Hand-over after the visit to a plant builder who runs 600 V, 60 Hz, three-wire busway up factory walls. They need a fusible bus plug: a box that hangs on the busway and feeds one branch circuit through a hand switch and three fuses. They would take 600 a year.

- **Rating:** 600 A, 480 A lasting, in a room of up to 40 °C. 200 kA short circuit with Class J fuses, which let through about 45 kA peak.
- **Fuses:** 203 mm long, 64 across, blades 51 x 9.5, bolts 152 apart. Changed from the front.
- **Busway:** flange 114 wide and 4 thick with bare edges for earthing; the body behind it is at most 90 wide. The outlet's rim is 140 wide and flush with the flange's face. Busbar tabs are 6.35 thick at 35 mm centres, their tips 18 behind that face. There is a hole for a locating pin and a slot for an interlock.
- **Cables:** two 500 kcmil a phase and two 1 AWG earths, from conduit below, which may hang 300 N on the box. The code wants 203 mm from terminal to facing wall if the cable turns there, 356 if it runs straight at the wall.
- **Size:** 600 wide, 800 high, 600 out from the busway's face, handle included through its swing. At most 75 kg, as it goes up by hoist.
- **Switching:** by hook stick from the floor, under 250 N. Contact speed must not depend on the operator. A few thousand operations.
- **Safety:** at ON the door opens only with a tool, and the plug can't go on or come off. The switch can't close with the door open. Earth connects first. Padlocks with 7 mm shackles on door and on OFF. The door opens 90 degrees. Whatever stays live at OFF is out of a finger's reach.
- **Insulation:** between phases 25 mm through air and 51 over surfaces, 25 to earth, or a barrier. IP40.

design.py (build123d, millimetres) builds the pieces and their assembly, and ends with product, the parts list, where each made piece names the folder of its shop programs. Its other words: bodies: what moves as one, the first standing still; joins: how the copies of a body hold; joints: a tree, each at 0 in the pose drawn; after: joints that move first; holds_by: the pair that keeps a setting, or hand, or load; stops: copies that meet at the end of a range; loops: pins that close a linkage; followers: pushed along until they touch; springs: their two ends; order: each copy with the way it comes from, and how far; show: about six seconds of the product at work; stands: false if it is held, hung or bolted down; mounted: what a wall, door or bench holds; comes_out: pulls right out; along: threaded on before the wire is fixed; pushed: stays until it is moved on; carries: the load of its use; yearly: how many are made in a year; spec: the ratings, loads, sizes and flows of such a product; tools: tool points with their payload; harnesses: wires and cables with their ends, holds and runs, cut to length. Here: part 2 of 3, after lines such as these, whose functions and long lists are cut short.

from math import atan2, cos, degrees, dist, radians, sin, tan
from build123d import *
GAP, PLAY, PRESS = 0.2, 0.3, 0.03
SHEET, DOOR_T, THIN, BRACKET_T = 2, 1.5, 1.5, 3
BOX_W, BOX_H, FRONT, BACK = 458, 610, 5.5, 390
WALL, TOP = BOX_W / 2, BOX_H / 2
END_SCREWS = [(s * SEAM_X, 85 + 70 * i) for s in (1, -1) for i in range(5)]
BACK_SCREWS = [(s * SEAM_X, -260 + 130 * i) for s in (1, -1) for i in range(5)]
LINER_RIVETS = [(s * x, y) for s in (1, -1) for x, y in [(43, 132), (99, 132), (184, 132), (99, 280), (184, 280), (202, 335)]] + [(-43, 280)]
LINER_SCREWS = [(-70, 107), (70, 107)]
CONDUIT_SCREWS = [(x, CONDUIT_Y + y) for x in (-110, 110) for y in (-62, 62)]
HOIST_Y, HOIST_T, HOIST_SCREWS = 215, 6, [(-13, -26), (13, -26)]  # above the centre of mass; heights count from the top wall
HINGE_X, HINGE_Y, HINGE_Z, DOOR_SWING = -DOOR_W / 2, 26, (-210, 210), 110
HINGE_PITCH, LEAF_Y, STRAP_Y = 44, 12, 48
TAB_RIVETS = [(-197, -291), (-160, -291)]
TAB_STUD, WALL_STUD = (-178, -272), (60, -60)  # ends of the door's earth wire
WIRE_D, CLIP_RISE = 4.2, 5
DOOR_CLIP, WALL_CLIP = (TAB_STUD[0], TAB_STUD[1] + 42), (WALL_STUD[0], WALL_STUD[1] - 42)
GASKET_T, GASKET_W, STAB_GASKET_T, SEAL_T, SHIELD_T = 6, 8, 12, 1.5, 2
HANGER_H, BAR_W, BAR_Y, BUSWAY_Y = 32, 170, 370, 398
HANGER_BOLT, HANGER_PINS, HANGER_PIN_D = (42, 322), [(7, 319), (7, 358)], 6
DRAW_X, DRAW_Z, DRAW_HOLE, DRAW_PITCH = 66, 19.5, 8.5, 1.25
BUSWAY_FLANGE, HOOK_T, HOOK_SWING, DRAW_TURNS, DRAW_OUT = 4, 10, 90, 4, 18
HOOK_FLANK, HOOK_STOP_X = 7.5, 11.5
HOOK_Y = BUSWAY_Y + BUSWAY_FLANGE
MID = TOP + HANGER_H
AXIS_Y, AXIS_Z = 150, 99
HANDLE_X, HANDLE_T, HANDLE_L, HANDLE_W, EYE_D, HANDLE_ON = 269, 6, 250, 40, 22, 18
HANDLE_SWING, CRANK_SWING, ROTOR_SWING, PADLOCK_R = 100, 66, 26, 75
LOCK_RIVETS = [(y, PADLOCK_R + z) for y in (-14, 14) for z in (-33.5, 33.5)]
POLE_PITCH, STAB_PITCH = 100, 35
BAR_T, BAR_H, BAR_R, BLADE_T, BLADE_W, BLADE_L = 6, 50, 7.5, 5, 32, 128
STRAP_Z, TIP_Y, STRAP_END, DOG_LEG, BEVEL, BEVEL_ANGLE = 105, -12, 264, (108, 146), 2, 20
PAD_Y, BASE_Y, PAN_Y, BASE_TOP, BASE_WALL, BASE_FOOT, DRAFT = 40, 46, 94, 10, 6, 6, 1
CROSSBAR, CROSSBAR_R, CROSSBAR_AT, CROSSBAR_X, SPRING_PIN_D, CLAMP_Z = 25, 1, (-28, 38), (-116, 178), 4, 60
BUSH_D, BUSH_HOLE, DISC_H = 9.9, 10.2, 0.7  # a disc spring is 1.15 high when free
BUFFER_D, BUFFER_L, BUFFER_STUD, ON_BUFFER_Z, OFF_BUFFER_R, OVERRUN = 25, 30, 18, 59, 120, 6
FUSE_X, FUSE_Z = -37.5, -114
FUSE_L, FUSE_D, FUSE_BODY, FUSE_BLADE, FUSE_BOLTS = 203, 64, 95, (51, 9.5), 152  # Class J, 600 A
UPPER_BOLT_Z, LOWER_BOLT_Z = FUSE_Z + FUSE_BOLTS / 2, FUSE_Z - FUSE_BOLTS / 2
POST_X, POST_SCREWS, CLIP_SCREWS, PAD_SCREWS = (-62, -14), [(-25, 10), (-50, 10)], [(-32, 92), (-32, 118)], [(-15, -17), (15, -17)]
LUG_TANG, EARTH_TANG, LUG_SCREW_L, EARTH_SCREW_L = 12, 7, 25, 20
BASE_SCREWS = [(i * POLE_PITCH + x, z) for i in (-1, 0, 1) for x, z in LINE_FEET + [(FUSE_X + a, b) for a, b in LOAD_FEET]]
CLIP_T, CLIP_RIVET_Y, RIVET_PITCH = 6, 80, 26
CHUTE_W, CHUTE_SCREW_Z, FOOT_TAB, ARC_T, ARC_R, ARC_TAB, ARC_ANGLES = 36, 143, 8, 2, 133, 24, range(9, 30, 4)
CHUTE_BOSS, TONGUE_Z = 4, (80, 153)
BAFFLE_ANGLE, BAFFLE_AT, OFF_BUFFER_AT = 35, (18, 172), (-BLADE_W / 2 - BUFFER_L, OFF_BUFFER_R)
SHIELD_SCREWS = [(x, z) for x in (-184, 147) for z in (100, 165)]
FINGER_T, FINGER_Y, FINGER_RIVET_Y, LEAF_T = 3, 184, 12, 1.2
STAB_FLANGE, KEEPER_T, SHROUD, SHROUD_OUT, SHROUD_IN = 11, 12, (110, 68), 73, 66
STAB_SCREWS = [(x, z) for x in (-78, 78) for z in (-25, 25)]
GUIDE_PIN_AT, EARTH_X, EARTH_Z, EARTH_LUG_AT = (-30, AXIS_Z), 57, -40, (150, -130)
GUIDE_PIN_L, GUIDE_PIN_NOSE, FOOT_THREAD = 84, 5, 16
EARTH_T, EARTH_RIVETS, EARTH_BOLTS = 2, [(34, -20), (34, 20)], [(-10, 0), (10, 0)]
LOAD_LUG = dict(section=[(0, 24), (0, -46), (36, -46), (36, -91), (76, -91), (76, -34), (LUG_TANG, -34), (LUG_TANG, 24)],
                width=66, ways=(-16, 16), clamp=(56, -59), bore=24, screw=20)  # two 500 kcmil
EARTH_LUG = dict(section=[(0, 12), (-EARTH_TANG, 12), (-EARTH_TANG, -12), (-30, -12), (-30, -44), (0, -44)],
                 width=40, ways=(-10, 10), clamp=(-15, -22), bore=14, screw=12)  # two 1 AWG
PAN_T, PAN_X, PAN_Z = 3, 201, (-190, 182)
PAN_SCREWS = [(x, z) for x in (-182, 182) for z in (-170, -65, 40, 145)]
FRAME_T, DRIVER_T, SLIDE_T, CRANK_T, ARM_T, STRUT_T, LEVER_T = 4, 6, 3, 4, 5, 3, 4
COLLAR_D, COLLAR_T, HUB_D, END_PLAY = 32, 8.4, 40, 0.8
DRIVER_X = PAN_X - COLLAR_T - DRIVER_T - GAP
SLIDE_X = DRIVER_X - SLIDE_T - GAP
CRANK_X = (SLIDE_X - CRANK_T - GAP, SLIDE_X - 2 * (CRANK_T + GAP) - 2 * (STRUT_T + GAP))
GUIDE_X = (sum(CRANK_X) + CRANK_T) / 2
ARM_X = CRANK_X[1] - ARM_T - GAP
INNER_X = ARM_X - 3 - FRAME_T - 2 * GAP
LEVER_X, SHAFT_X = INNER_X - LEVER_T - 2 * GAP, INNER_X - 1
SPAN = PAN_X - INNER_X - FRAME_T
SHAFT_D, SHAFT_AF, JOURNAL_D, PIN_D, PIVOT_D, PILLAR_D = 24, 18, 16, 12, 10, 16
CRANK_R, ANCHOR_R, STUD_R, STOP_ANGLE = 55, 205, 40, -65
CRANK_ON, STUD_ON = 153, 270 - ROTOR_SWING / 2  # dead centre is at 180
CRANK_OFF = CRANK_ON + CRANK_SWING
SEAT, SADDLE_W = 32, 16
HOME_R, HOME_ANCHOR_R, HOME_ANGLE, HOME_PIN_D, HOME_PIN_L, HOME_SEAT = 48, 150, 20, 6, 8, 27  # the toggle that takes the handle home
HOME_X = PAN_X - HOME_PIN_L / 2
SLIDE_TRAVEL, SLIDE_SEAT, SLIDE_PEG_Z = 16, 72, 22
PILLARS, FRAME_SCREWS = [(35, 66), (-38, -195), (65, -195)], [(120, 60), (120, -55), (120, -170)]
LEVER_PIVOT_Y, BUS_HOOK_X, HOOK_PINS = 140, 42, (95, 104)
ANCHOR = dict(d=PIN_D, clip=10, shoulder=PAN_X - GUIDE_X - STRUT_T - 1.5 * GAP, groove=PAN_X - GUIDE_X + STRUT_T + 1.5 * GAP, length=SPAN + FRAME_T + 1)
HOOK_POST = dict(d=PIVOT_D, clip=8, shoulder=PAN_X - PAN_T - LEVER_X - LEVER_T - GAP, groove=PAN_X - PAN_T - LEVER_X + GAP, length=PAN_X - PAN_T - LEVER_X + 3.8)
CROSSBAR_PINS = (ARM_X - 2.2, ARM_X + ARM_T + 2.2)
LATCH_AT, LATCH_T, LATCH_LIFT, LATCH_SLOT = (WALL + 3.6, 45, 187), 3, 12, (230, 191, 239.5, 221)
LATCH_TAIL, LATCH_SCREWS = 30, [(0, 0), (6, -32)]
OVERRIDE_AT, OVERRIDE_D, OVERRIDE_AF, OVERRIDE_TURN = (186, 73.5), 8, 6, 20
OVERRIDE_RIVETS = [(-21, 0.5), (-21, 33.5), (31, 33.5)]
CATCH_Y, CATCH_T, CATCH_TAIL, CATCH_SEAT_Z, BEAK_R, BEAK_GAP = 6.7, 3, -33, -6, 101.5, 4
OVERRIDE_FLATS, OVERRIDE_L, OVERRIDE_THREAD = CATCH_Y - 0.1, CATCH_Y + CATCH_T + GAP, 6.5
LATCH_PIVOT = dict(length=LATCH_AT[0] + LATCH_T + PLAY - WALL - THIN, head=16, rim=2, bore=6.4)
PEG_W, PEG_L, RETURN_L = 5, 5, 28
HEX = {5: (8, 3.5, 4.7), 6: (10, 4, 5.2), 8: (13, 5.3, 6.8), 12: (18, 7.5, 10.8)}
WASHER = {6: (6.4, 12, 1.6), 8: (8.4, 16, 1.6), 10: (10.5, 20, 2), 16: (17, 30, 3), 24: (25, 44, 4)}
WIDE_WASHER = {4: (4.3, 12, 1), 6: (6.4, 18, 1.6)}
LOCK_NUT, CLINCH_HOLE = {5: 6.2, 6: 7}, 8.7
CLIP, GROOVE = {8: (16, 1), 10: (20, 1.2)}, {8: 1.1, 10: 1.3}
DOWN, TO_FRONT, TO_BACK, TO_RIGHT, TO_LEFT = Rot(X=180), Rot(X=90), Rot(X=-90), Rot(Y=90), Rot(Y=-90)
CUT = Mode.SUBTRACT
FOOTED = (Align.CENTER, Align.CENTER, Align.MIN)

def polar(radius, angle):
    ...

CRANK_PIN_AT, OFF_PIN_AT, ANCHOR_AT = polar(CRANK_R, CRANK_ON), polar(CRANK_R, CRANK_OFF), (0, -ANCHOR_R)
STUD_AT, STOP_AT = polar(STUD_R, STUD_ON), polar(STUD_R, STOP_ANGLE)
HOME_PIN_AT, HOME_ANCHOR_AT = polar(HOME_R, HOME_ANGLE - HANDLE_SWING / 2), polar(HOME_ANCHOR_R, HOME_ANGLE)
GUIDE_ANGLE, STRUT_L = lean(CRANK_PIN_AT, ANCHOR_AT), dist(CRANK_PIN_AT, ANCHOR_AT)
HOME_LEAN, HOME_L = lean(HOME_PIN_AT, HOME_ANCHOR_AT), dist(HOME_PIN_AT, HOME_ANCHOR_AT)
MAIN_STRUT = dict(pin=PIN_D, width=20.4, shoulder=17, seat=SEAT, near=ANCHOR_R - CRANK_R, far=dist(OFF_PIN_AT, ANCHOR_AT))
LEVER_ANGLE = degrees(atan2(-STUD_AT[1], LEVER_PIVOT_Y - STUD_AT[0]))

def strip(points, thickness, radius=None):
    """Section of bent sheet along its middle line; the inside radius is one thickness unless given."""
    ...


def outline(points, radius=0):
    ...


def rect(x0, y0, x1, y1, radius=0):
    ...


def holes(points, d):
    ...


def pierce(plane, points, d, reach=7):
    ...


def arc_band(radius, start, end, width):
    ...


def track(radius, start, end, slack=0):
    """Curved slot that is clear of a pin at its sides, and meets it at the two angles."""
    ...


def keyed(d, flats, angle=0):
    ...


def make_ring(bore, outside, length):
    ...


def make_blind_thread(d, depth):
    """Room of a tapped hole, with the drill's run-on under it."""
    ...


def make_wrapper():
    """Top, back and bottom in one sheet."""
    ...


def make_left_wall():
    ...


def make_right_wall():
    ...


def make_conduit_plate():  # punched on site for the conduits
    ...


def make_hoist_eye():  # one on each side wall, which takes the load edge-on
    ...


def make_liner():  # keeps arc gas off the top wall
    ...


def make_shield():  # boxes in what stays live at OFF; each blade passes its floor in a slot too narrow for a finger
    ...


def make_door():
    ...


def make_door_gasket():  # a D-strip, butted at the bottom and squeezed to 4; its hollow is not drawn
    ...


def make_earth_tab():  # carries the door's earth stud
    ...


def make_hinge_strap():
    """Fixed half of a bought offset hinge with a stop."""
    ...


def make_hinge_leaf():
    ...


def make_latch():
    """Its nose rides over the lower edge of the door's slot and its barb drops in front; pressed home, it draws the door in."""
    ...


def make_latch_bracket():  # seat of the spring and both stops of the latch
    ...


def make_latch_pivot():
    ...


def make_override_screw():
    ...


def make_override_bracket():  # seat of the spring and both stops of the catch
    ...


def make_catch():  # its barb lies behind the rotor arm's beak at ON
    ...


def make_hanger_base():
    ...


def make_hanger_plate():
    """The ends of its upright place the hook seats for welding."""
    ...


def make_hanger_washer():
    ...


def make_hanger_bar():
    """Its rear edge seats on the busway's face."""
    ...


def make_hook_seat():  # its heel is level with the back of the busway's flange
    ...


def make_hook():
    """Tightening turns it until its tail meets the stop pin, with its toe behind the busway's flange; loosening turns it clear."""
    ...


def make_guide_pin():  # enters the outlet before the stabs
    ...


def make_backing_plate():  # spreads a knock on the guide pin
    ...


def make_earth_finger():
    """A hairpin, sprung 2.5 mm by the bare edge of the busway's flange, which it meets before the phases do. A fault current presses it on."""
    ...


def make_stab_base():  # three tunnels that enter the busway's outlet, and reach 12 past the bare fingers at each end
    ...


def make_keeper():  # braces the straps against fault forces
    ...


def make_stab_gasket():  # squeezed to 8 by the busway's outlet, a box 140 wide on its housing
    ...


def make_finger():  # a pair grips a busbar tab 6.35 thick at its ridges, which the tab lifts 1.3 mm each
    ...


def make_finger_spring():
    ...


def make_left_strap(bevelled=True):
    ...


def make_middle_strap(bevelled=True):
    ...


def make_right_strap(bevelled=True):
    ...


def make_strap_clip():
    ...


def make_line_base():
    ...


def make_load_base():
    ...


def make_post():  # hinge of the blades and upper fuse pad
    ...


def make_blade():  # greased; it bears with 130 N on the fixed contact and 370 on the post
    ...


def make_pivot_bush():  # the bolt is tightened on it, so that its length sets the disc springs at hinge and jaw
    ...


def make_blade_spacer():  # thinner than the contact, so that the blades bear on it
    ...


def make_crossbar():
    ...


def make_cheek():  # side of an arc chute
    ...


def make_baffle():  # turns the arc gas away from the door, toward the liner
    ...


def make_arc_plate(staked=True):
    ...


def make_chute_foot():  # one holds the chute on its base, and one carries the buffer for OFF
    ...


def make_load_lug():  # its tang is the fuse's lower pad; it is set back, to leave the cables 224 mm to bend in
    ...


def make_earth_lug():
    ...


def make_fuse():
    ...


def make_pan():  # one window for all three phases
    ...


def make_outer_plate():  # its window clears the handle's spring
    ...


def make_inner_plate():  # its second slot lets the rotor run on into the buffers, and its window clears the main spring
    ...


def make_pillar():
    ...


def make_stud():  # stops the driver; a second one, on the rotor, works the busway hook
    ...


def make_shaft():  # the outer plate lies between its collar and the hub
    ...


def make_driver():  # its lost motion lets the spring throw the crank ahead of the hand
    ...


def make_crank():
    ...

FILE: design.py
def make_strut(pin, width, shoulder, seat, near, far):
    """Two lie head to tail in a spring: each bears on one pin, and its fork slides on the other, from near to far."""
    side = [(pin + 1, -pin - 2), (pin + 1, seat - 14), (shoulder, seat - 8), (shoulder, seat), (width / 2, seat), (width / 2, far + pin / 2 + 1)]
    with BuildPart() as strut:
        with BuildSketch(Plane.YZ):
            add(outline(side + [(-y, z) for y, z in reversed(side)], 0.8))
            SlotCenterPoint((0, far), (0, near - 2), 1.1 * pin, mode=CUT)
        extrude(amount=STRUT_T)
    return strut.part


def make_handle_strut():  # two carry the spring that takes the handle home, to ON or OFF
    with BuildPart() as strut:
        add(make_strut(HOME_PIN_D, width=12.6, shoulder=10, seat=HOME_SEAT, near=HOME_ANCHOR_R - HOME_R, far=HOME_L))
        pierce(Plane.YZ, [(0, 0)], HOME_PIN_D + PLAY)
    return strut.part


def make_upper_strut():  # its saddle bears on the crank pin
    with BuildPart() as strut:
        add(make_strut(**MAIN_STRUT))
        with BuildSketch(Plane.YZ):
            SlotCenterPoint((0, -14), (0, (PIN_D - SADDLE_W) / 2), SADDLE_W)
        extrude(amount=STRUT_T, mode=CUT)
    return strut.part


def make_lower_strut():  # its eye swings on the anchor
    with BuildPart() as strut:
        add(make_strut(**MAIN_STRUT))
        pierce(Plane.YZ, [(0, 0)], PIN_D)
    return strut.part


def make_crank_spacer():
    return make_ring(JOURNAL_D, 26, 2 * STRUT_T + 2 * GAP)


def make_axle(d, clip, shoulder, groove, length):
    """Screwed on by its foot; what turns on it lies between the shoulder and a clip."""
    with BuildPart() as axle:
        Cylinder((d - PLAY) / 2, length, align=FOOTED)
        chamfer(axle.edges().sort_by(Axis.Z)[-1], 0.5)
        Cylinder(PILLAR_D / 2, shoulder, align=FOOTED)
        with Locations((0, 0, groove)):
            add(make_ring(clip, PILLAR_D, GROOVE[clip]), mode=CUT)
        add(make_blind_thread(8, FOOT_THREAD), mode=CUT)
    return axle.part


def make_anchor():
    return make_axle(**ANCHOR)


def make_rotor_arm():  # its lost motion leaves the blades at rest until 13 degrees past dead centre
    slot = (CRANK_R, CRANK_ON, CRANK_OFF - ROTOR_SWING)
    with BuildPart() as arm:
        with BuildSketch(Plane.YZ):
            Circle(STUD_R + 12)
            add(arc_band(*slot, 28))
            add(arc_band(BEAK_R + 6, 72, 110, 12))  # beak that holds the door
            SlotCenterPoint(polar(BEAK_R / 2 + 2, 110), polar(BEAK_R + 4, 110), 16)
            with Locations(CROSSBAR_AT):
                RectangleRounded(CROSSBAR + 18, CROSSBAR + 18, 6)
            offset(amount=2)
            offset(amount=-2)  # rounds the inside corners for the quench
            with Locations(CROSSBAR_AT):
                RectangleRounded(CROSSBAR + 0.5, CROSSBAR + 0.5, CROSSBAR_R, mode=CUT)
            add(track(*slot, PLAY), mode=CUT)
            holes([(0, 0)], JOURNAL_D)
            holes([STUD_AT], 8.4)
        extrude(amount=ARM_T)
    return arm.part


def make_slide():  # with the door open, its finger lies in the crank pin's way to ON
    nose, tail, z = DOOR_T - AXIS_Y, PAN_Y + PAN_T + SLIDE_TRAVEL + 3, SLIDE_PEG_Z
    tip, ledge = OFF_PIN_AT[0] + 6, OFF_PIN_AT[1] - PIN_D / 2 - 1.4
    with BuildPart() as slide:
        with BuildSketch(Plane.YZ):
            add(outline([(-22, -22), (tip + 20, -22), (tip + 20, ledge), (tip, ledge), (tip, ledge - 15), (tip + 42, ledge - 15), (tip + 42, -10), (tail, -10),
                         (tail, 10), (SLIDE_SEAT, 10), (SLIDE_SEAT, 30), (-10, 30), (-40, 42), (nose, 42), (nose, 26), (-55, 26), (-22, 4)], 2))
            add(rect(SLIDE_SEAT - 5, z - PEG_W / 2, tail, z + PEG_W / 2, 1))
            SlotCenterPoint((SLIDE_TRAVEL / 2 - 1, 0), (SLIDE_TRAVEL - PLAY / 2, 0), JOURNAL_D, mode=CUT)
        extrude(amount=SLIDE_T)
    return slide.part


def make_busway_hook():  # at ON it locks into the busway's housing, or meets it 40 from home; two pins pass its load to the back wall
    x, hook, arm = LEVER_T / 2, BUS_HOOK_X - LEVER_X, dist(STUD_AT, (LEVER_PIVOT_Y, 0))
    with BuildPart() as lever:
        with BuildSketch(Plane.XY.offset(-12)):
            add(strip([(x, -arm - 15), (x, 45), (hook, 45), (hook, 150)], LEVER_T))
        extrude(amount=24)
        with BuildSketch(Plane.YZ.offset(hook - x)):
            add(rect(118, 12, 150, 24))
        extrude(amount=LEVER_T)
        with BuildSketch(Plane.YZ), Locations((-arm, 0)):
            SlotCenterToCenter(5, PIN_D + 1)
        extrude(amount=LEVER_T, mode=CUT)
        pierce(Plane.YZ, [(0, 0)], PIVOT_D)
        pierce(Plane.YZ.offset(hook), [(y, 0) for y in HOOK_PINS], SPRING_PIN_D)
    return lever.part


def make_hook_post():
    return make_axle(**HOOK_POST)


def make_handle():
    with BuildPart() as handle:
        with BuildSketch(Plane.YZ):
            SlotCenterPoint((0, HANDLE_L / 2), (0, HANDLE_L + 6), HANDLE_W)
            holes([(0, HANDLE_L)], EYE_D)
            holes([(0, PADLOCK_R)], 10)
            add(keyed(SHAFT_D, SHAFT_AF, -HANDLE_SWING - HANDLE_ON), mode=CUT)
        extrude(amount=HANDLE_T)
    return handle.part


def make_hub():  # reaches through the wall and its seal
    return make_ring(SHAFT_D, HUB_D, HANDLE_X - PAN_X - FRAME_T - WASHER[24][2] - END_PLAY)


def make_shaft_seal():  # its lip is stretched over the hub
    return make_ring(HUB_D - 1.4, 60, SEAL_T)


def make_lock_bracket():  # takes a padlock through the handle at OFF, and its force edge-on
    low, high = BRACKET_T / 2, HANDLE_X - WALL - 3 - BRACKET_T / 2
    with BuildPart() as bracket:
        with BuildSketch(Plane.XZ.shift_origin((0, 0, PADLOCK_R))):
            add(strip([(low, -43), (low, -20), (high, -20), (high, 20), (low, 20), (low, 43)], BRACKET_T))
        extrude(amount=22, both=True)
        pierce(Plane.YZ, LOCK_RIVETS, 5.2)
        pierce(Plane.YZ.offset(high), [(0, PADLOCK_R)], 12)
    return bracket.part


# ---- Springs, as the room that they fill
MAIN_SPRING = dict(wire=6.5, outer=35, active_coils=9, free_length=111, fitted_length=STRUT_L - 2 * SEAT)  # 1490 N at ON, 2180 at dead centre, 790 at OFF
HANDLE_SPRING = dict(wire=2.5, outer=20, active_coils=12, free_length=90, fitted_length=HOME_L - 2 * HOME_SEAT)  # 5 N m on the handle at each end
RETURN_SPRING = dict(wire=0.8, outer=8, active_coils=11, free_length=37, fitted_length=RETURN_L)
SLIDE_SPRING = dict(wire=1, outer=9, active_coils=15, free_length=48, fitted_length=PAN_Y - SLIDE_SEAT)


def make_spring(wire, outer, fitted_length, **_):
    return make_ring(outer - 2 * wire, outer, fitted_length)


# ---- Standard parts. Disc springs and spring washers are flat rings as fitted; studs, pins and set screws are plain rods
def make_bolt(d, length):
    with BuildPart() as bolt:
        with BuildSketch():
            RegularPolygon(HEX[d][0] / 2, 6, major_radius=False)
        extrude(amount=HEX[d][1])
        with Locations((0, 0, -length)):
            Cylinder(d / 2, length, align=FOOTED)
    return bolt.part


def make_nut(d, height=None):
    with BuildPart() as nut:
        with BuildSketch():
            RegularPolygon(HEX[d][0] / 2, 6, major_radius=False)
            Circle(d / 2, mode=CUT)
        extrude(amount=height or HEX[d][2])
    return nut.part


def make_screw(d, length, head, height, edge):
    with BuildPart() as screw:
        Cylinder(head / 2, height, align=FOOTED)
        chamfer(screw.edges().sort_by(Axis.Z)[-1], edge)
        with Locations((0, 0, -length)):
            Cylinder(d / 2, length, align=FOOTED)
    return screw.part


def make_shoulder_screw():
    with BuildPart() as screw:
        add(make_screw(HOME_PIN_D, HOME_PIN_L, 10, 4.5, 0.5))
        add(make_rod(5, -17.5, -HOME_PIN_L))
        with BuildSketch(Plane.XY.offset(4.5)):
            RegularPolygon(1.5, 6, major_radius=False)
        extrude(amount=-2.5, mode=CUT)
    return screw.part


def make_buffer():
    with BuildPart() as buffer:
        Cylinder(BUFFER_D / 2, BUFFER_L, align=FOOTED)
        add(make_rod(6, -BUFFER_STUD, 0))
    return buffer.part


def make_flange_screw(length):
    with BuildPart() as screw:
        Cylinder(6.8, 1.2, align=FOOTED)
        Cylinder(5, 3.3, align=FOOTED)
        chamfer(screw.edges().sort_by(Axis.Z)[-1], 2)
        with Locations((0, 0, -length)):
            Cylinder(3, length, align=FOOTED)
        with BuildSketch(Plane.XY.offset(3.3)):
            RegularPolygon(2, 6, major_radius=False)
        extrude(amount=-2.1, mode=CUT)
    return screw.part


def make_rivet(d, grip):
    rim, head = 0.875 * d, 0.6 * d
    with BuildPart() as rivet:
        with BuildSketch(Plane.XZ):
            with BuildLine():
                RadiusArc((0, head), (rim, 0), 0.94 * d)
                Polyline((rim, 0), (d / 2, 0), (d / 2, -grip), (rim, -grip))
                RadiusArc((rim, -grip), (0, -grip - head), 0.94 * d)
                Line((0, -grip - head), (0, head))
            make_face()
        revolve(axis=Axis.Z)
    return rivet.part


def make_rod(d, start, end):
    with BuildPart() as rod:
        with Locations((0, 0, start)):
            Cylinder(d / 2, end - start, align=FOOTED)
    return rod.part


def make_cable_clip():
    with BuildPart() as clip:
        Box(19, 19, 1.5, align=FOOTED)
        Box(8, 8, CLIP_RISE + 3.5, align=FOOTED)
        pierce(Plane.XZ, [(0, CLIP_RISE)], WIRE_D)
    return clip.part


def make_clinch_nut():
    with BuildPart() as nut:
        add(make_ring(6, 11, 4))
        with Locations((0, 0, -0.9)):
            add(make_ring(6, CLINCH_HOLE, 0.9))
    return nut.part


if __name__ == "__main__":
    box, axis = Pos(0, 0, MID), Pos(0, AXIS_Y, MID + AXIS_Z)
    ends = [box * Rot(Y=turn) * Pos(0, 0, TOP) for turn in (0, 180)]
    draws = [end * Pos(s * DRAW_X, 0, DRAW_Z) * Rot(Y=90 - 90 * s) for end in ends for s in (1, -1)]
    hinges = [box * Pos(HINGE_X, HINGE_Y, z) for z in HINGE_Z]
    hinge_rivets = [box * Pos(0, 0, z + s * HINGE_PITCH / 2) for z in HINGE_Z for s in (1, -1)]
    earths = [box * Pos(s * EARTH_X, BACK, EARTH_Z) * Rot(Y=90 - 90 * s) for s in (1, -1)]
    hoists = [box * Pos(s * WALL, HOIST_Y, TOP) * Rot(Z=90 - 90 * s) for s in (-1, 1)]
    latch, latch_wall = box * Pos(*LATCH_AT), box * Pos(WALL, *LATCH_AT[1:])
    override = box * Pos(OVERRIDE_AT[0], 0, OVERRIDE_AT[1])
    lock = axis * Pos(WALL, 0, 0) * Rot(X=HANDLE_ON + HANDLE_SWING)
    poles = [axis * Pos(i * POLE_PITCH, 0, 0) for i in (-1, 0, 1)]
    loads = [pole * Pos(FUSE_X, 0, 0) for pole in poles]
    stabs = [axis * Pos(i * STAB_PITCH, FINGER_Y, STRAP_Z) for i in (-1, 0, 1)]
    fingers = [stab * Rot(Y=turn) * Pos(BAR_T / 2, 0, 0) for stab in stabs for turn in (0, 180)]
    stab_base = box * Pos(0, BACK - SHEET, AXIS_Z + STRAP_Z)
    pack, sprung = BAR_T / 2 + BLADE_T, BAR_T / 2 + BLADE_T + DISC_H
    clamps = [pole * Pos(0, 0, z) for pole in poles for z in (0, CLAMP_Z)]
    lugs = [load * Pos(0, PAD_Y, LOWER_BOLT_Z) for load in loads]
    off_buffers = [pole * Rot(X=ROTOR_SWING) * Pos(0, *OFF_BUFFER_AT) for pole in poles]
    earth_lug = box * Pos(EARTH_LUG_AT[0], BACK - SHEET, EARTH_LUG_AT[1])
    bolted = [load * Pos(0, PAD_Y - FUSE_BLADE[1], z) * TO_FRONT for load in loads for z in (UPPER_BOLT_Z, LOWER_BOLT_Z)]
    pin, guide = axis * Pos(0, *CRANK_PIN_AT), axis * Pos(GUIDE_X, *CRANK_PIN_AT) * Rot(X=GUIDE_ANGLE)
    home = axis * Pos(HOME_X, *HOME_PIN_AT) * Rot(X=HOME_LEAN)
    outer_face, inner_face = axis * Pos(PAN_X + FRAME_T, 0, 0), axis * Pos(INNER_X, 0, 0)
    studs = [box * Pos(TAB_STUD[0], DOOR_T, TAB_STUD[1]) * TO_BACK, box * Pos(-WALL, *WALL_STUD) * TO_RIGHT]

    hanger_base, hanger_plate, hanger_washer, hanger_bar, hook = make_hanger_base(), make_hanger_plate(), make_hanger_washer(), make_hanger_bar(), make_hook()
    hinge_strap, hinge_leaf, earth_finger, finger, finger_spring = make_hinge_strap(), make_hinge_leaf(), make_earth_finger(), make_finger(), make_finger_spring()
    line_base, load_base, post, load_lug, fuse, baffle = make_line_base(), make_load_base(), make_post(), make_load_lug(), make_fuse(), make_baffle()
    hook_seat, strap_clip, blade, pivot_bush, blade_spacer = make_hook_seat(), make_strap_clip(), make_blade(), make_pivot_bush(), make_blade_spacer()
    cheek, arc_plate, chute_foot, pillar, stud, crank = make_cheek(), make_arc_plate(), make_chute_foot(), make_pillar(), make_stud(), make_crank()
    handle_strut, return_spring, clinch_nut, buffer = make_handle_strut(), make_spring(**RETURN_SPRING), make_clinch_nut(), make_buffer()
    hoist_eye = make_hoist_eye()
    conical, disc, wide = make_ring(13, 29, 3), make_ring(BUSH_HOLE, 20, DISC_H), {d: make_ring(*size) for d, size in WIDE_WASHER.items()}
    bolt = {size: make_bolt(*size) for size in [(6, 10), (6, 12), (6, 16), (6, 20), (6, 30), (8, 16), (8, 20), (8, 50), (12, 25), (12, 40)]}
    conduit_screw, seam_screw, stab_screw = make_screw(6, 10, 12, 4.6, 2.3), make_screw(4.8, 13, 9.1, 4, 1.6), make_screw(6, 80, 10, 6, 0.5)
    flanged = {length: make_flange_screw(length) for length in (10, 16, 20)}
    rivet = {size: make_rivet(*size) for size in [(3, 3), (3, 4), (4, 3.5), (4, 4), (5, 4), (5, 5), (6, 12), (6, 14.4)]}
    nut, lock_nut = make_nut(12), {d: make_nut(d, height) for d, height in LOCK_NUT.items()}
    washer, clip = {d: make_ring(*size) for d, size in WASHER.items()}, {d: make_ring(d, *size) for d, size in CLIP.items()}
    hanger_pin, crossbar_pin, short_pin = make_rod(HANGER_PIN_D, 0, 8), make_rod(SPRING_PIN_D, 0, 32), make_rod(SPRING_PIN_D, -10, 10)
    earth_stud, lug_screw, earth_screw, cable_clip = make_rod(5, 0, 12), make_rod(20, -LUG_SCREW_L, 0), make_rod(12, -EARTH_SCREW_L, 0), make_cable_clip()

    assembly = Compound(children=[
        box * make_wrapper(),  # Wrapper-1
        box * Pos(-WALL, 0, 0) * make_left_wall(),  # Left wall-1
        box * Pos(WALL, 0, 0) * make_right_wall(),  # Right wall-1
        *[end * Pos(*p) * seam_screw for end in ends for p in END_SCREWS],  # Seam screw
        *[box * Pos(x, BACK, z) * TO_BACK * seam_screw for x, z in BACK_SCREWS],  # Seam screw
        *[p * hoist_eye for p in hoists],  # Hoist eye
        *[p * Pos(HOIST_T, *q) * TO_RIGHT * bolt[6, 16] for p in hoists for q in HOIST_SCREWS],  # Hoist screw
        *[p * Pos(-SHEET, *q) * TO_LEFT * lock_nut[6] for p in hoists for q in HOIST_SCREWS],  # Hoist nut
        ends[0] * Pos(0, 0, -SHEET) * make_liner(),  # Liner-1
        *[ends[0] * Pos(*p) * rivet[3, 4] for p in LINER_RIVETS],  # Liner rivet
        *[ends[0] * Pos(*p) * bolt[6, 16] for p in LINER_SCREWS],  # Liner screw
        *[ends[0] * Pos(*p, -2 * SHEET) * DOWN * washer[6] for p in LINER_SCREWS],  # Liner washer
        *[ends[0] * Pos(*p, -2 * SHEET - WASHER[6][2]) * DOWN * lock_nut[6] for p in LINER_SCREWS],  # Liner nut
        box * Pos(0, 0, -TOP) * make_conduit_plate(),  # Conduit plate-1
        *[box * Pos(*p, SHEET - TOP) * clinch_nut for p in CONDUIT_SCREWS],  # Clinch nut
        *[box * Pos(*p, -TOP - SHEET) * DOWN * conduit_screw for p in CONDUIT_SCREWS],  # Conduit screw

        *[end * hanger_base for end in ends],  # Hanger base
        *[end * Pos(0, 0, BRACKET_T) * hanger_plate for end in ends],  # Hanger plate
        *[end * hanger_bar for end in ends],  # Hanger bar
        *[end * Pos(*p, -SHEET) * hanger_pin for end in ends for p in HANGER_PINS],  # Hanger pin
        *[end * Pos(*HANGER_BOLT, 2 * BRACKET_T) * hanger_washer for end in ends],  # Hanger washer
        *[end * Pos(*HANGER_BOLT, 3 * BRACKET_T) * bolt[12, 25] for end in ends],  # Hanger bolt
        *[end * Pos(*HANGER_BOLT, -SHEET) * DOWN * nut for end in ends],  # Hanger nut
        *[p * Pos(0, BAR_Y, 0) * TO_FRONT * washer[8] for p in draws],  # Draw washer
        *[p * Pos(0, BAR_Y - 1.6, 0) * TO_FRONT * bolt[8, 50] for p in draws],  # Draw bolt
        *[p * Pos(0, HOOK_Y, 0) * hook_seat for p in draws],  # Hook seat
        *[p * Pos(HOOK_STOP_X, HOOK_Y, 0) * TO_BACK * short_pin for p in draws],  # Stop pin
        *[p * Pos(0, HOOK_Y, 0) * hook for p in draws],  # Hook
        box * Pos(GUIDE_PIN_AT[0], BACK, GUIDE_PIN_AT[1]) * TO_BACK * make_guide_pin(),  # Guide pin-1
        box * Pos(GUIDE_PIN_AT[0], BACK - SHEET, GUIDE_PIN_AT[1]) * TO_FRONT * make_backing_plate(),  # Backing plate-1
        box * Pos(GUIDE_PIN_AT[0], BACK - SHEET - FRAME_T, GUIDE_PIN_AT[1]) * TO_FRONT * bolt[8, 20],  # Guide pin screw-1
        *[p * earth_finger for p in earths],  # Earth finger
        *[p * Pos(x, EARTH_T, z) * TO_BACK * rivet[5, 4] for p in earths for x, z in EARTH_RIVETS],  # Earth rivet
        stab_base * make_stab_base(),  # Stab base-1
        stab_base * Pos(0, -SHROUD_IN, 0) * make_keeper(),  # Keeper-1
        *[stab_base * Pos(x, SHEET, z) * TO_BACK * stab_screw for x, z in STAB_SCREWS],  # Stab screw
        box * Pos(0, BACK, AXIS_Z) * make_stab_gasket(),  # Stab gasket-1

        axis * make_pan(),  # Pan-1
        *[axis * Pos(x, PAN_Y + PAN_T, z) * TO_BACK * clinch_nut for x, z in BASE_SCREWS + SHIELD_SCREWS],  # Pan nut
        *[box * Pos(x, BACK - SHEET - PAN_T, AXIS_Z + z) * TO_FRONT * clinch_nut for x, z in PAN_SCREWS],  # Pan nut
        *[axis * Pos(PAN_X - PAN_T, *p) * TO_LEFT * clinch_nut for p in FRAME_SCREWS],  # Pan nut
        *[box * Pos(x, BACK, AXIS_Z + z) * TO_BACK * flanged[10] for x, z in PAN_SCREWS],  # Pan screw
        *[pole * line_base for pole in poles],  # Line base
        *[load * load_base for load in loads],  # Load base
        *[axis * Pos(x, PAN_Y - BASE_FOOT, z) * TO_FRONT * flanged[16] for x, z in BASE_SCREWS],  # Base screw
        *[load * Pos(0, y, z) * TO_BACK * nut for load in loads for y, z in ((BASE_Y, UPPER_BOLT_Z), (PAD_Y + LUG_TANG, LOWER_BOLT_Z))],  # Trapped nut
        *[pole * post for pole in poles],  # Post
        *[pole * Pos(x, BASE_Y + BASE_TOP, z) * TO_BACK * flanged[16] for pole in poles for x, z in POST_SCREWS],  # Post screw
        *[lug * Pos(x, LUG_TANG + BASE_TOP, z) * TO_BACK * flanged[20] for lug in lugs for x, z in PAD_SCREWS],  # Pad screw
        poles[0] * Pos(0, 0, STRAP_Z) * make_left_strap(),  # Left strap-1
        poles[1] * Pos(0, 0, STRAP_Z) * make_middle_strap(),  # Middle strap-1
        poles[2] * Pos(0, 0, STRAP_Z) * make_right_strap(),  # Right strap-1
        *[pole * strap_clip for pole in poles],  # Strap clip
        *[pole * Pos(BAR_T / 2, CLIP_RIVET_Y, STRAP_Z + s * RIVET_PITCH / 2) * TO_RIGHT * rivet[6, 12] for pole in poles for s in (1, -1)],  # Clip rivet
        *[pole * Pos(x, BASE_Y, z) * TO_FRONT * flanged[16] for pole in poles for x, z in CLIP_SCREWS],  # Clip screw
        *[p * finger for p in fingers],  # Finger
        *[p * Pos(FINGER_T, 0, 0) * finger_spring for p in fingers],  # Finger spring
        *[p * Pos(FINGER_T + LEAF_T, FINGER_RIVET_Y, s * RIVET_PITCH / 2) * TO_RIGHT * rivet[6, 14.4] for p in fingers[::2] for s in (1, -1)],  # Finger rivet
        *[pole * Pos(x, 0, 0) * cheek for pole in poles for x in (-CHUTE_W / 2 - SHEET, CHUTE_W / 2)],  # Cheek
        *[pole * Rot(X=a) * Pos(0, 0, ARC_R) * TO_FRONT * arc_plate for pole in poles for a in ARC_ANGLES],  # Arc plate
        *[p * TO_FRONT * chute_foot for p in [pole * Pos(0, BASE_Y - CHUTE_BOSS, CHUTE_SCREW_Z) for pole in poles] + off_buffers],  # Chute foot
        *[pole * Pos(0, BASE_Y + BASE_TOP, CHUTE_SCREW_Z) * TO_BACK * flanged[20] for pole in poles],  # Chute screw
        *[pole * Rot(X=BAFFLE_ANGLE) * Pos(0, *BAFFLE_AT) * baffle for pole in poles],  # Baffle
        *[pole * Pos(0, BASE_Y, ON_BUFFER_Z) * TO_FRONT * buffer for pole in poles],  # Buffer
        *[p * TO_BACK * buffer for p in off_buffers],  # Buffer
        *[pole * Pos(0, BASE_Y + BASE_TOP, ON_BUFFER_Z) * TO_BACK * lock_nut[6] for pole in poles],  # Buffer nut
        axis * make_shield(),  # Shield-1
        *[axis * Pos(x, PAN_Y - SHIELD_T, z) * TO_FRONT * flanged[10] for x, z in SHIELD_SCREWS],  # Shield screw
        *[pole * Pos(x, 0, 0) * blade for pole in poles for x in (-pack, BAR_T / 2)],  # Blade
        *[p * Pos(-sprung, 0, 0) * TO_RIGHT * pivot_bush for p in clamps],  # Pivot bush
        *[pole * Pos(GAP - BAR_T / 2, 0, CLAMP_Z) * TO_RIGHT * blade_spacer for pole in poles],  # Blade spacer
        *[p * way * Pos(0, 0, pack) * disc for p in clamps for way in (TO_RIGHT, TO_LEFT)],  # Contact spring washer
        *[p * way * Pos(0, 0, sprung) * wide[6] for p in clamps for way in (TO_RIGHT, TO_LEFT)],  # Blade washer
        *[p * TO_RIGHT * Pos(0, 0, sprung + WIDE_WASHER[6][2]) * bolt[6, 30] for p in clamps],  # Blade bolt
        *[p * TO_LEFT * Pos(0, 0, sprung + WIDE_WASHER[6][2]) * lock_nut[6] for p in clamps],  # Blade nut
        axis * Pos(0, *CROSSBAR_AT) * make_crossbar(),  # Crossbar-1
        *[axis * Pos(x, CROSSBAR_AT[0] + 16, CROSSBAR_AT[1]) * TO_FRONT * crossbar_pin for x in CROSSBAR_PINS],  # Crossbar pin
        *[load * Pos(0, PAD_Y - FUSE_BLADE[1] / 2, FUSE_Z) * fuse for load in loads],  # Fuse
        *[lug * load_lug for lug in lugs],  # Load lug
        *[p * conical for p in bolted],  # Conical washer
        *[p * Pos(0, 0, 3) * bolt[12, 40] for p in bolted],  # Terminal bolt
        *[lug * Pos(x, *LOAD_LUG["clamp"]) * DOWN * Pos(0, 0, LOAD_LUG["bore"] / 2 + LUG_SCREW_L) * lug_screw for lug in lugs for x in LOAD_LUG["ways"]],  # Lug screw
        earth_lug * make_earth_lug(),  # Earth lug-1
        *[earth_lug * Pos(x, SHEET, z) * TO_BACK * bolt[6, 20] for x, z in EARTH_BOLTS],  # Earth lug bolt
        *[earth_lug * Pos(x, -EARTH_TANG, z) * TO_FRONT * lock_nut[6] for x, z in EARTH_BOLTS],  # Earth lug nut
        *[earth_lug * Pos(x, *EARTH_LUG["clamp"]) * DOWN * Pos(0, 0, EARTH_LUG["bore"] / 2 + EARTH_SCREW_L) * earth_screw for x in EARTH_LUG["ways"]],  # Earth lug screw

        axis * Pos(PAN_X, 0, 0) * make_outer_plate(),  # Outer plate-1
        inner_face * make_inner_plate(),  # Inner plate-1
        *[inner_face * Pos(FRAME_T, *p) * TO_RIGHT * pillar for p in PILLARS],  # Pillar
        *[face * Pos(0, *p) * way * bolt[8, 16] for face, way in ((outer_face, TO_RIGHT), (inner_face, TO_LEFT)) for p in PILLARS],  # Pillar screw
        *[outer_face * Pos(0, *p) * TO_RIGHT * bolt[6, 12] for p in FRAME_SCREWS],  # Frame screw
        *[axis * Pos(x, *p) * TO_LEFT * stud for x, p in ((PAN_X, STOP_AT), (ARM_X, STUD_AT))],  # Stud
        *[axis * Pos(x, *p) * TO_RIGHT * bolt[8, 16] for x, p in ((PAN_X + FRAME_T, STOP_AT), (ARM_X + ARM_T, STUD_AT))],  # Stud screw
        axis * Pos(SHAFT_X, 0, 0) * Rot(X=-HANDLE_SWING) * TO_RIGHT * make_shaft(),  # Shaft-1
        outer_face * Pos(END_PLAY / 2, 0, 0) * TO_RIGHT * washer[24],  # Shaft washer-1
        axis * Pos(ARM_X - GAP, 0, 0) * TO_LEFT * washer[16],  # Journal washer-1
        axis * Pos(CRANK_X[0], 0, 0) * TO_LEFT * make_crank_spacer(),  # Crank spacer-1
        axis * Pos(DRIVER_X, 0, 0) * make_driver(),  # Driver-1
        axis * Pos(DRIVER_X, *HOME_PIN_AT) * TO_RIGHT * make_rod(HOME_PIN_D, 0, 14),  # Driver pin-1
        *[home * p * Pos(GAP / 2, 0, 0) * handle_strut for p in (Pos(), Pos(0, 0, HOME_L) * Rot(Y=180))],  # Handle strut
        home * Pos(0, 0, HOME_SEAT) * make_spring(**HANDLE_SPRING),  # Handle spring-1
        axis * Pos(PAN_X - HOME_PIN_L, *HOME_ANCHOR_AT) * TO_LEFT * make_shoulder_screw(),  # Strut screw-1
        outer_face * Pos(0, *HOME_ANCHOR_AT) * TO_RIGHT * make_nut(5),  # Strut nut-1
        axis * Pos(SLIDE_X, 0, 0) * make_slide(),  # Slide-1
        axis * Pos(SLIDE_X + SLIDE_T / 2, SLIDE_SEAT, SLIDE_PEG_Z) * TO_BACK * make_spring(**SLIDE_SPRING),  # Slide spring-1
        *[axis * Pos(x, 0, 0) * Rot(X=CRANK_ON) * crank for x in CRANK_X],  # Crank
        pin * Pos(PAN_X - SPAN / 2, 0, 0) * TO_RIGHT * make_rod(PIN_D, -25, 25),  # Crank pin-1
        guide * Pos(GAP / 2, 0, 0) * make_upper_strut(),  # Upper strut-1
        guide * Pos(0, 0, STRUT_L) * Rot(Y=180) * Pos(GAP / 2, 0, 0) * make_lower_strut(),  # Lower strut-1
        guide * Pos(0, 0, SEAT) * make_spring(**MAIN_SPRING),  # Main spring-1
        axis * Pos(GUIDE_X - STRUT_T - 0.4, 0, -ANCHOR_R) * TO_LEFT * clip[10],  # Anchor clip-1
        axis * Pos(PAN_X, 0, -ANCHOR_R) * TO_LEFT * make_anchor(),  # Anchor-1
        outer_face * Pos(0, 0, -ANCHOR_R) * TO_RIGHT * bolt[8, 16],  # Anchor screw-1
        axis * Pos(ARM_X, 0, 0) * make_rotor_arm(),  # Rotor arm-1
        axis * Pos(LEVER_X, LEVER_PIVOT_Y, 0) * Rot(X=LEVER_ANGLE) * make_busway_hook(),  # Busway hook-1
        *[axis * Pos(BUS_HOOK_X, LEVER_PIVOT_Y, 0) * Rot(X=LEVER_ANGLE) * Pos(0, y, 0) * TO_RIGHT * short_pin for y in HOOK_PINS],  # Hook pin
        axis * Pos(PAN_X - PAN_T, LEVER_PIVOT_Y, 0) * TO_LEFT * make_hook_post(),  # Hook post-1
        outer_face * Pos(0, LEVER_PIVOT_Y, 0) * TO_RIGHT * bolt[8, 20],  # Hook post screw-1
        axis * Pos(LEVER_X - 0.25, LEVER_PIVOT_Y, 0) * TO_LEFT * clip[8],  # Hook clip-1
        axis * Pos(WALL, 0, 0) * TO_RIGHT * make_shaft_seal(),  # Shaft seal-1
        axis * Pos(HANDLE_X, 0, 0) * TO_LEFT * make_hub(),  # Hub-1
        axis * Pos(HANDLE_X, 0, 0) * Rot(X=HANDLE_ON) * make_handle(),  # Handle-1
        axis * Pos(HANDLE_X + HANDLE_T, 0, 0) * TO_RIGHT * conical,  # Handle washer-1
        axis * Pos(HANDLE_X + HANDLE_T + 3, 0, 0) * TO_RIGHT * bolt[12, 25],  # Handle bolt-1
        lock * make_lock_bracket(),  # Lock bracket-1
        *[lock * Pos(BRACKET_T, *p) * TO_RIGHT * rivet[5, 5] for p in LOCK_RIVETS],  # Lock rivet

        box * make_door(),  # Door-1
        box * Pos(0, DOOR_T, 0) * make_door_gasket(),  # Door gasket-1
        *[p * hinge_strap for p in hinges],  # Hinge strap
        *[p * hinge_leaf for p in hinges],  # Hinge leaf
        *[p * Pos(-WALL - 2, STRAP_Y, 0) * TO_LEFT * rivet[4, 4] for p in hinge_rivets],  # Strap rivet
        *[p * Pos(HINGE_X, LEAF_Y, 0) * TO_LEFT * rivet[4, 3.5] for p in hinge_rivets],  # Leaf rivet
        box * Pos(0, DOOR_T, 0) * make_earth_tab(),  # Earth tab-1
        *[p * earth_stud for p in studs],  # Earth stud
        *[p * Pos(0, 0, t + 1) * lock_nut[5] for p, t in zip(studs, (THIN, SHEET))],  # Earth nut
        box * Pos(DOOR_CLIP[0], DOOR_T, DOOR_CLIP[1]) * TO_BACK * cable_clip,  # Cable clip-1
        box * Pos(SHEET - WALL, *WALL_CLIP) * Rot(Z=-90) * TO_BACK * cable_clip,  # Cable clip-2
        override * make_override_bracket(),  # Override bracket-1
        *[box * Pos(x, 0, z) * TO_FRONT * rivet[3, 3] for x, z in TAB_RIVETS],  # Door rivet
        *[override * Pos(x, 0, z) * TO_FRONT * rivet[3, 3] for x, z in OVERRIDE_RIVETS],  # Door rivet
        override * Rot(Y=-45) * TO_FRONT * make_override_screw(),  # Override screw-1
        *[override * Pos(0, CATCH_Y - i * 1.7, 0) * TO_BACK * washer[8] for i in (2, 1)],  # Override washer
        override * make_catch(),  # Catch-1
        override * Pos(0, OVERRIDE_L, 0) * TO_BACK * wide[4],  # Catch washer-1
        override * Pos(0, OVERRIDE_L + WIDE_WASHER[4][2], 0) * TO_BACK * make_screw(4, 6, 7, 4, 0.4),  # Catch screw-1
        override * Pos(CATCH_TAIL, CATCH_Y + CATCH_T / 2, CATCH_SEAT_Z) * return_spring,  # Return spring-1
        latch * Pos(LATCH_T / 2, LATCH_TAIL, -5) * DOWN * return_spring,  # Return spring-2
        latch * make_latch(),  # Latch-1
        latch_wall * make_latch_bracket(),  # Latch bracket-1
        latch_wall * Pos(THIN, *LATCH_SCREWS[1]) * TO_RIGHT * bolt[6, 10],  # Latch bracket screw-1
        latch_wall * Pos(THIN, 0, 0) * TO_RIGHT * washer[10],  # Latch washer-1
        latch_wall * Pos(THIN, 0, 0) * TO_RIGHT * make_latch_pivot(),  # Latch pivot-1
        latch_wall * Pos(THIN + LATCH_PIVOT["length"] + LATCH_PIVOT["rim"], 0, 0) * TO_RIGHT * bolt[6, 16],  # Latch screw-1
        *[latch_wall * Pos(-SHEET, *p) * TO_LEFT * clinch_nut for p in LATCH_SCREWS],  # Clinch nut
    ])


# ---- The product
def made(material, finish, *names, **more):
    return {name: {"folder": name.lower().replace(" ", "_"), "material": material, "finish": finish, **more} for name in names}


def bought(size, *names, **more):
    return {name: {"bought": size, **more} for name in names}


def threaded(d, pitch, start, end):
    return [{"male": True, "d": d, "pitch": pitch, "from": [0, 0, -start], "to": [0, 0, -end]}]


def flange_screws(length, *names):
    return bought(f"flanged button screw ISO 7380-2 M6x{length}", *names, material="steel", finish="zinc steel", threads=threaded(6, 1, 0, length))


def copies(name, last, first=1, step=1):
    return [f"{name}-{i}" for i in range(first, last + 1, step)]


def put(way, travel, *names):
    """One step for each copy, or list of copies, that comes the same way."""
    return [{"put": [name] if isinstance(name, str) else name, "from": way, "travel": travel} for name in names]


def group(name, way, travel, *steps):
    return [{"group": name, "steps": sum(steps, [])}, *put(way, travel, "@" + name)]


def first(name):
    return [{"put": [name]}]


def on_axis(x, y=0, z=0):
    return [x, AXIS_Y + y, MID + AXIS_Z + z]


def on_guide(length, x=GUIDE_X, pin=CRANK_PIN_AT, angle=GUIDE_ANGLE):
    y, z = polar(length, angle)
    return on_axis(x, pin[0] + y, pin[1] + z)


def on_home(length):
    return on_guide(length, HOME_X, HOME_PIN_AT, HOME_LEAN)


RIGHT, LEFT, REAR, FORE, ABOVE, BELOW = [1, 0, 0], [-1, 0, 0], [0, 1, 0], [0, -1, 0], [0, 0, 1], [0, 0, -1]
GREY = "#a0a496 paint"

STRAPS = ["Left strap-1", "Middle strap-1", "Right strap-1"]
DRAWS = [[e * s * DRAW_X, BAR_Y, MID + e * (TOP + DRAW_Z)] for e in (1, -1) for s in (1, -1)]
THREAD_LOCKED = [("Handle bolt-1", "Shaft-1"), ("Anchor screw-1", "Anchor-1"), ("Hook post screw-1", "Hook post-1"), ("Guide pin screw-1", "Guide pin-1"),
                 ("Latch screw-1", "Clinch nut-5"), *zip(copies("Pillar screw", 6), 2 * copies("Pillar", 3)), *zip(copies("Stud screw", 2), copies("Stud", 2)),
                 *zip(copies("Frame screw", 3), copies("Pan nut", 36, 34)), *zip(copies("Hanger bolt", 2), copies("Hanger nut", 2)),
                 ("Catch screw-1", "Override screw-1"), ("Strut screw-1", "Strut nut-1"), *zip(copies("Buffer", 6, 4), copies("Chute foot", 6, 4))]
GUIDE_WAY, HOME_WAY, BUFFER_WAY = [0, *polar(1, GUIDE_ANGLE)], [0, *polar(1, HOME_LEAN)], [0, *polar(1, ROTOR_SWING - 90)]
CATCH_SEAT = [OVERRIDE_AT[0] + CATCH_TAIL, CATCH_Y + CATCH_T / 2, MID + OVERRIDE_AT[1] + CATCH_SEAT_Z]
LATCH_SEAT = [LATCH_AT[0] + LATCH_T / 2, LATCH_AT[1] + LATCH_TAIL, MID + LATCH_AT[2] - 5]


def pole_steps(i):
    """Pole i is built on its two bases, which then go on the pan."""
    a, b = 2 * i - 1, 2 * i
    strap = group(f"strap {i}", REAR, 120, first(STRAPS[i - 1]), put(LEFT, 30, f"Strap clip-{i}", f"Finger-{b}", f"Finger spring-{b}"),
                  put(RIGHT, 30, f"Finger-{a}", f"Finger spring-{a}", copies("Finger rivet", b, a), copies("Clip rivet", b, a)))
    right, left = ([copies(name, 4 * i, 4 * i - side, 2) for name in ("Contact spring washer", "Blade washer")] for side in (3, 2))
    blades = (put(LEFT, 30, f"Blade-{a}") + put(RIGHT, 40, f"Blade spacer-{i}", f"Blade-{b}", copies("Pivot bush", b, a), *right, copies("Blade bolt", b, a))
              + put(LEFT, 20, *left, copies("Blade nut", b, a)))
    return (group(f"line {i}", FORE, 330, first(f"Line base-{i}"), put(FORE, 50, f"Trapped nut-{a}", f"Post-{i}", f"Buffer-{i}"), put(REAR, 60, f"Buffer nut-{i}"),
                  strap, put(FORE, 70, copies("Clip screw", b, a)), blades, put(REAR, 60, copies("Post screw", b, a)))
            + group(f"load {i}", FORE, 60, first(f"Load base-{i}"), put(FORE, 80, f"Trapped nut-{b}", f"Load lug-{i}"),
                    put(REAR, 60, copies("Pad screw", b, a)), put(BELOW, 30, copies("Lug screw", b, a))))


def chute_steps(i):
    buffer = group(f"buffer {i}", RIGHT, 40, first(f"Chute foot-{i + 3}"), put(BUFFER_WAY, 25, f"Buffer-{i + 3}"))
    return (group(f"chute {i}", FORE, 180, first(f"Cheek-{2 * i - 1}"), put(RIGHT, 20, copies("Arc plate", 6 * i, 6 * i - 5), f"Chute foot-{i}", f"Baffle-{i}"),
                  buffer, put(RIGHT, 20, f"Cheek-{2 * i}"))
            + put(REAR, 60, f"Chute screw-{i}"))


def hanger_steps(i, out, inside):
    a, b = 2 * i - 1, 2 * i
    return (put(out, 20, f"Hanger base-{i}")
            + group(f"hanger {i}", out, 40, first(f"Hanger plate-{i}"), put(FORE, 30, f"Hanger bar-{i}"), put(out, 30, copies("Hanger pin", b, a)),
                    put(REAR, 40, copies("Hook seat", b, a), copies("Stop pin", b, a)),
                    put(FORE, 60, copies("Draw washer", b, a), copies("Draw bolt", b, a)), put(REAR, 60, copies("Hook", b, a)))
            + put(out, 40, f"Hanger washer-{i}", f"Hanger bolt-{i}") + put(inside, 20, f"Hanger nut-{i}"))


MECHANISM_STEPS = group(
    "mechanism", FORE, 160, first("Outer plate-1"), put(LEFT, 90, "Shaft-1"),
    group("home", LEFT, 60, first("Handle strut-1"), put(HOME_WAY, 140, "Handle spring-1", "Handle strut-2")),
    put(LEFT, 30, "Strut screw-1"), put(RIGHT, 20, "Strut nut-1"),
    put(LEFT, 60, copies("Pillar", 3), "Stud-1", "Anchor-1"), group("driver", LEFT, 60, first("Driver-1"), put(RIGHT, 20, "Driver pin-1")), put(LEFT, 60, "Slide-1"),
    group("toggle", LEFT, 70, first("Crank-1"), put(LEFT, 40, "Crank pin-1", "Crank spacer-1"),
          # A jig holds each spring squeezed on its struts until the inner plate is on
          group("spring", LEFT, 40, first("Upper strut-1"), put(GUIDE_WAY, 190, "Main spring-1", "Lower strut-1")), put(LEFT, 40, "Crank-2")),
    put(BELOW, 30, "Anchor clip-1"),
    group("arm", LEFT, 60, first("Rotor arm-1"), put(LEFT, 20, "Stud-2"), put(RIGHT, 20, "Stud screw-2")),
    put(LEFT, 30, "Journal washer-1", "Inner plate-1", copies("Pillar screw", 6, 4)), put(RIGHT, 20, copies("Pillar screw", 3), "Stud screw-1", "Anchor screw-1"),
    put(REAR, 50, "Slide spring-1"))
SWITCH_STEPS = group(
    "switch", FORE, 470, first("Pan-1"), put(REAR, 10, copies("Pan nut", 25)), put(FORE, 10, copies("Pan nut", 33, 26)), put(LEFT, 10, copies("Pan nut", 36, 34)),
    *[pole_steps(i) for i in (1, 3, 2)], put(FORE, 160, copies("Base screw", 21)), *[chute_steps(i) for i in (1, 2, 3)],
    put(REAR, 140, "Stab base-1"), put(BELOW, 70, "Keeper-1"),
    put(LEFT, 20, "Hook post-1"), MECHANISM_STEPS, put(RIGHT, 30, copies("Frame screw", 3), "Hook post screw-1"),
    [{"put": ["Busway hook-1"], "path": [[-9, 0, 0], [0, 120, 0]]}], put(BELOW, 30, "Hook clip-1"), put(LEFT, 20, "Hook pin-1"),
    put(LEFT, 310, "Crossbar-1"), put(FORE, 60, copies("Crossbar pin", 2)), put(FORE, 230, "Shield-1"), put(FORE, 20, copies("Shield screw", 4)),
    # The fitter bolts in the fuses on site, through the door
    put(FORE, 80, copies("Fuse", 3), copies("Conical washer", 6), copies("Terminal bolt", 6)))
DOOR_STEPS = [
    {"group": "door", "steps": first("Door-1") + put(REAR, 20, "Override bracket-1") + group("earth tab", REAR, 20, first("Earth tab-1"), put(FORE, 20, "Earth stud-1"))
     + put(FORE, 20, copies("Door rivet", 5), "Override screw-1") + put(REAR, 30, *copies("Override washer", 2), "Catch-1", "Return spring-1")
     + put(REAR, 30, "Catch washer-1", "Catch screw-1", "Door gasket-1", "Earth nut-1", "Cable clip-1")},
    {"put": ["@door"], "path": [[9, 0, 0], [0, -90, 0]]},
    *put(REAR, 40, ["Hinge strap-1", "Hinge leaf-1"], ["Hinge strap-2", "Hinge leaf-2"]), *put(LEFT, 20, copies("Leaf rivet", 4), copies("Strap rivet", 4)),
    {"group": "latch", "steps": first("Latch bracket-1") + put(RIGHT, 20, "Latch washer-1", "Latch-1", "Return spring-2", "Latch pivot-1")},
    {"put": ["@latch"], "path": [[0, 0, 9.5], [0, 80, 0]]}, *put(RIGHT, 20, "Latch screw-1", "Latch bracket screw-1"),
]

product = {
    "name": "Fusible busway plug, 600 A",
    "yearly": 600,
    "pieces": {
        # The wrapper is masked under the earth fingers and the earth lug
        **made("steel DC01", GREY, "Wrapper", "Left wall", "Right wall", "Door", "Conduit plate", "Hanger base", "Hanger plate", "Hanger bar"),
        **made("mild steel S235", GREY, "Hook seat"),
        **made("galvanised steel DX51D", "zinc steel", "Pan", "Earth tab", "Override bracket"),
        **made("steel DC01", "zinc steel", "Latch bracket"),
        **made("mild steel S235", "zinc steel", "Hanger washer", "Backing plate", "Lock bracket", "Latch", "Strap clip", "Chute foot", "Hoist eye"),
        **made("structural steel S355", "zinc steel", "Handle", "Catch", "Slide", "Outer plate", "Inner plate", "Crank"),
        **made("structural steel S355", "zinc steel", "Hook", threads=[{"male": False, "d": 8, "pitch": DRAW_PITCH, "from": [0, 0, 0], "to": [0, HOOK_T, 0]}]),
        **made("mild steel S235", "blackened steel", "Busway hook"),
        **made("case-hardening steel 16MnCr5", "blackened steel", "Driver", "Rotor arm", "Upper strut", "Lower strut", "Handle strut"),
        **made("steel C45", "zinc steel", "Shaft", "Stud", "Anchor"),
        **made("free-cutting steel 11SMnPb30", "zinc steel", "Pillar", "Crank spacer", "Hook post", "Hub", "Guide pin", "Latch pivot", "Override screw"),
        **made("steel DC01", "zinc steel", "Arc plate", set=True),
        **made("copper ETP", "silver", "Left strap", "Middle strap", "Right strap"),  # silver at the ends, epoxy from clip to fingers
        **made("copper ETP", "silver", "Finger", "Post", "Blade"),
        **made("brass C360", "brass", "Pivot bush", "Blade spacer"),
        **made("phosphor bronze", "tin", "Earth finger"),
        **made("aluminium 6101-T6", "tin", "Load lug", "Earth lug"),
        **made("stainless spring steel 301", "stainless steel", "Finger spring"),
        **made("spring steel", "blackened steel", "Main spring", "Handle spring"),
        **made("stainless steel 304", "stainless steel", "Return spring", "Slide spring"),
        **made("BMC", "#2b2b2b plastic", "Line base", "Load base", "Stab base"),
        **made("GPO-3 laminate", "#9c3226 plastic", "Cheek", "Baffle", "Keeper", "Liner"),
        **made("pultruded GRP", "#9c3226 plastic", "Crossbar"),
        **made("PC V0", "clear", "Shield"),
        **made("foam", "black rubber", "Stab gasket"),
        **made("rubber EPDM", "black rubber", "Shaft seal"),
        **bought("Class J fuse 600 A 600 V 200 kA", "Fuse", material="copper", finish="#d9d2bd plastic", grams=1400),  # copper blades on a sand-filled laminate tube
        **bought("self-adhesive hollow D-strip 8x6, EPDM sponge, 50 N/m as squeezed", "Door gasket", material="foam", finish="black rubber"),
        **bought("silicone buffer 25x30 with steel stud M6x18, 70 Shore A, tear-resistant, V-0", "Buffer", material="silicone", finish="#c98a2b plastic",
                 threads=threaded(6, 1, 0, BUFFER_STUD)),
        **bought("offset butt hinge 64 with 110 degree stop", "Hinge strap", "Hinge leaf", material="steel", finish="zinc steel"),
        **bought("conical spring washer DIN 6796 12", "Conical washer", "Handle washer", material="spring steel", finish="blackened steel"),
        **bought("TAPPING 4.8x13", "Seam screw", finish=GREY), **bought("RIVET 3x4", "Liner rivet", finish="blackened steel"),
        **bought("RIVET 3x3", "Door rivet", finish=GREY), **bought("RIVET 4x4", "Strap rivet"), **bought("RIVET 4x3.5", "Leaf rivet"),
        **bought("RIVET 5x4", "Earth rivet"), **bought("RIVET 5x5", "Lock rivet"), **bought("RIVET 6x12", "Clip rivet"), **bought("RIVET 6x14.4", "Finger rivet"),
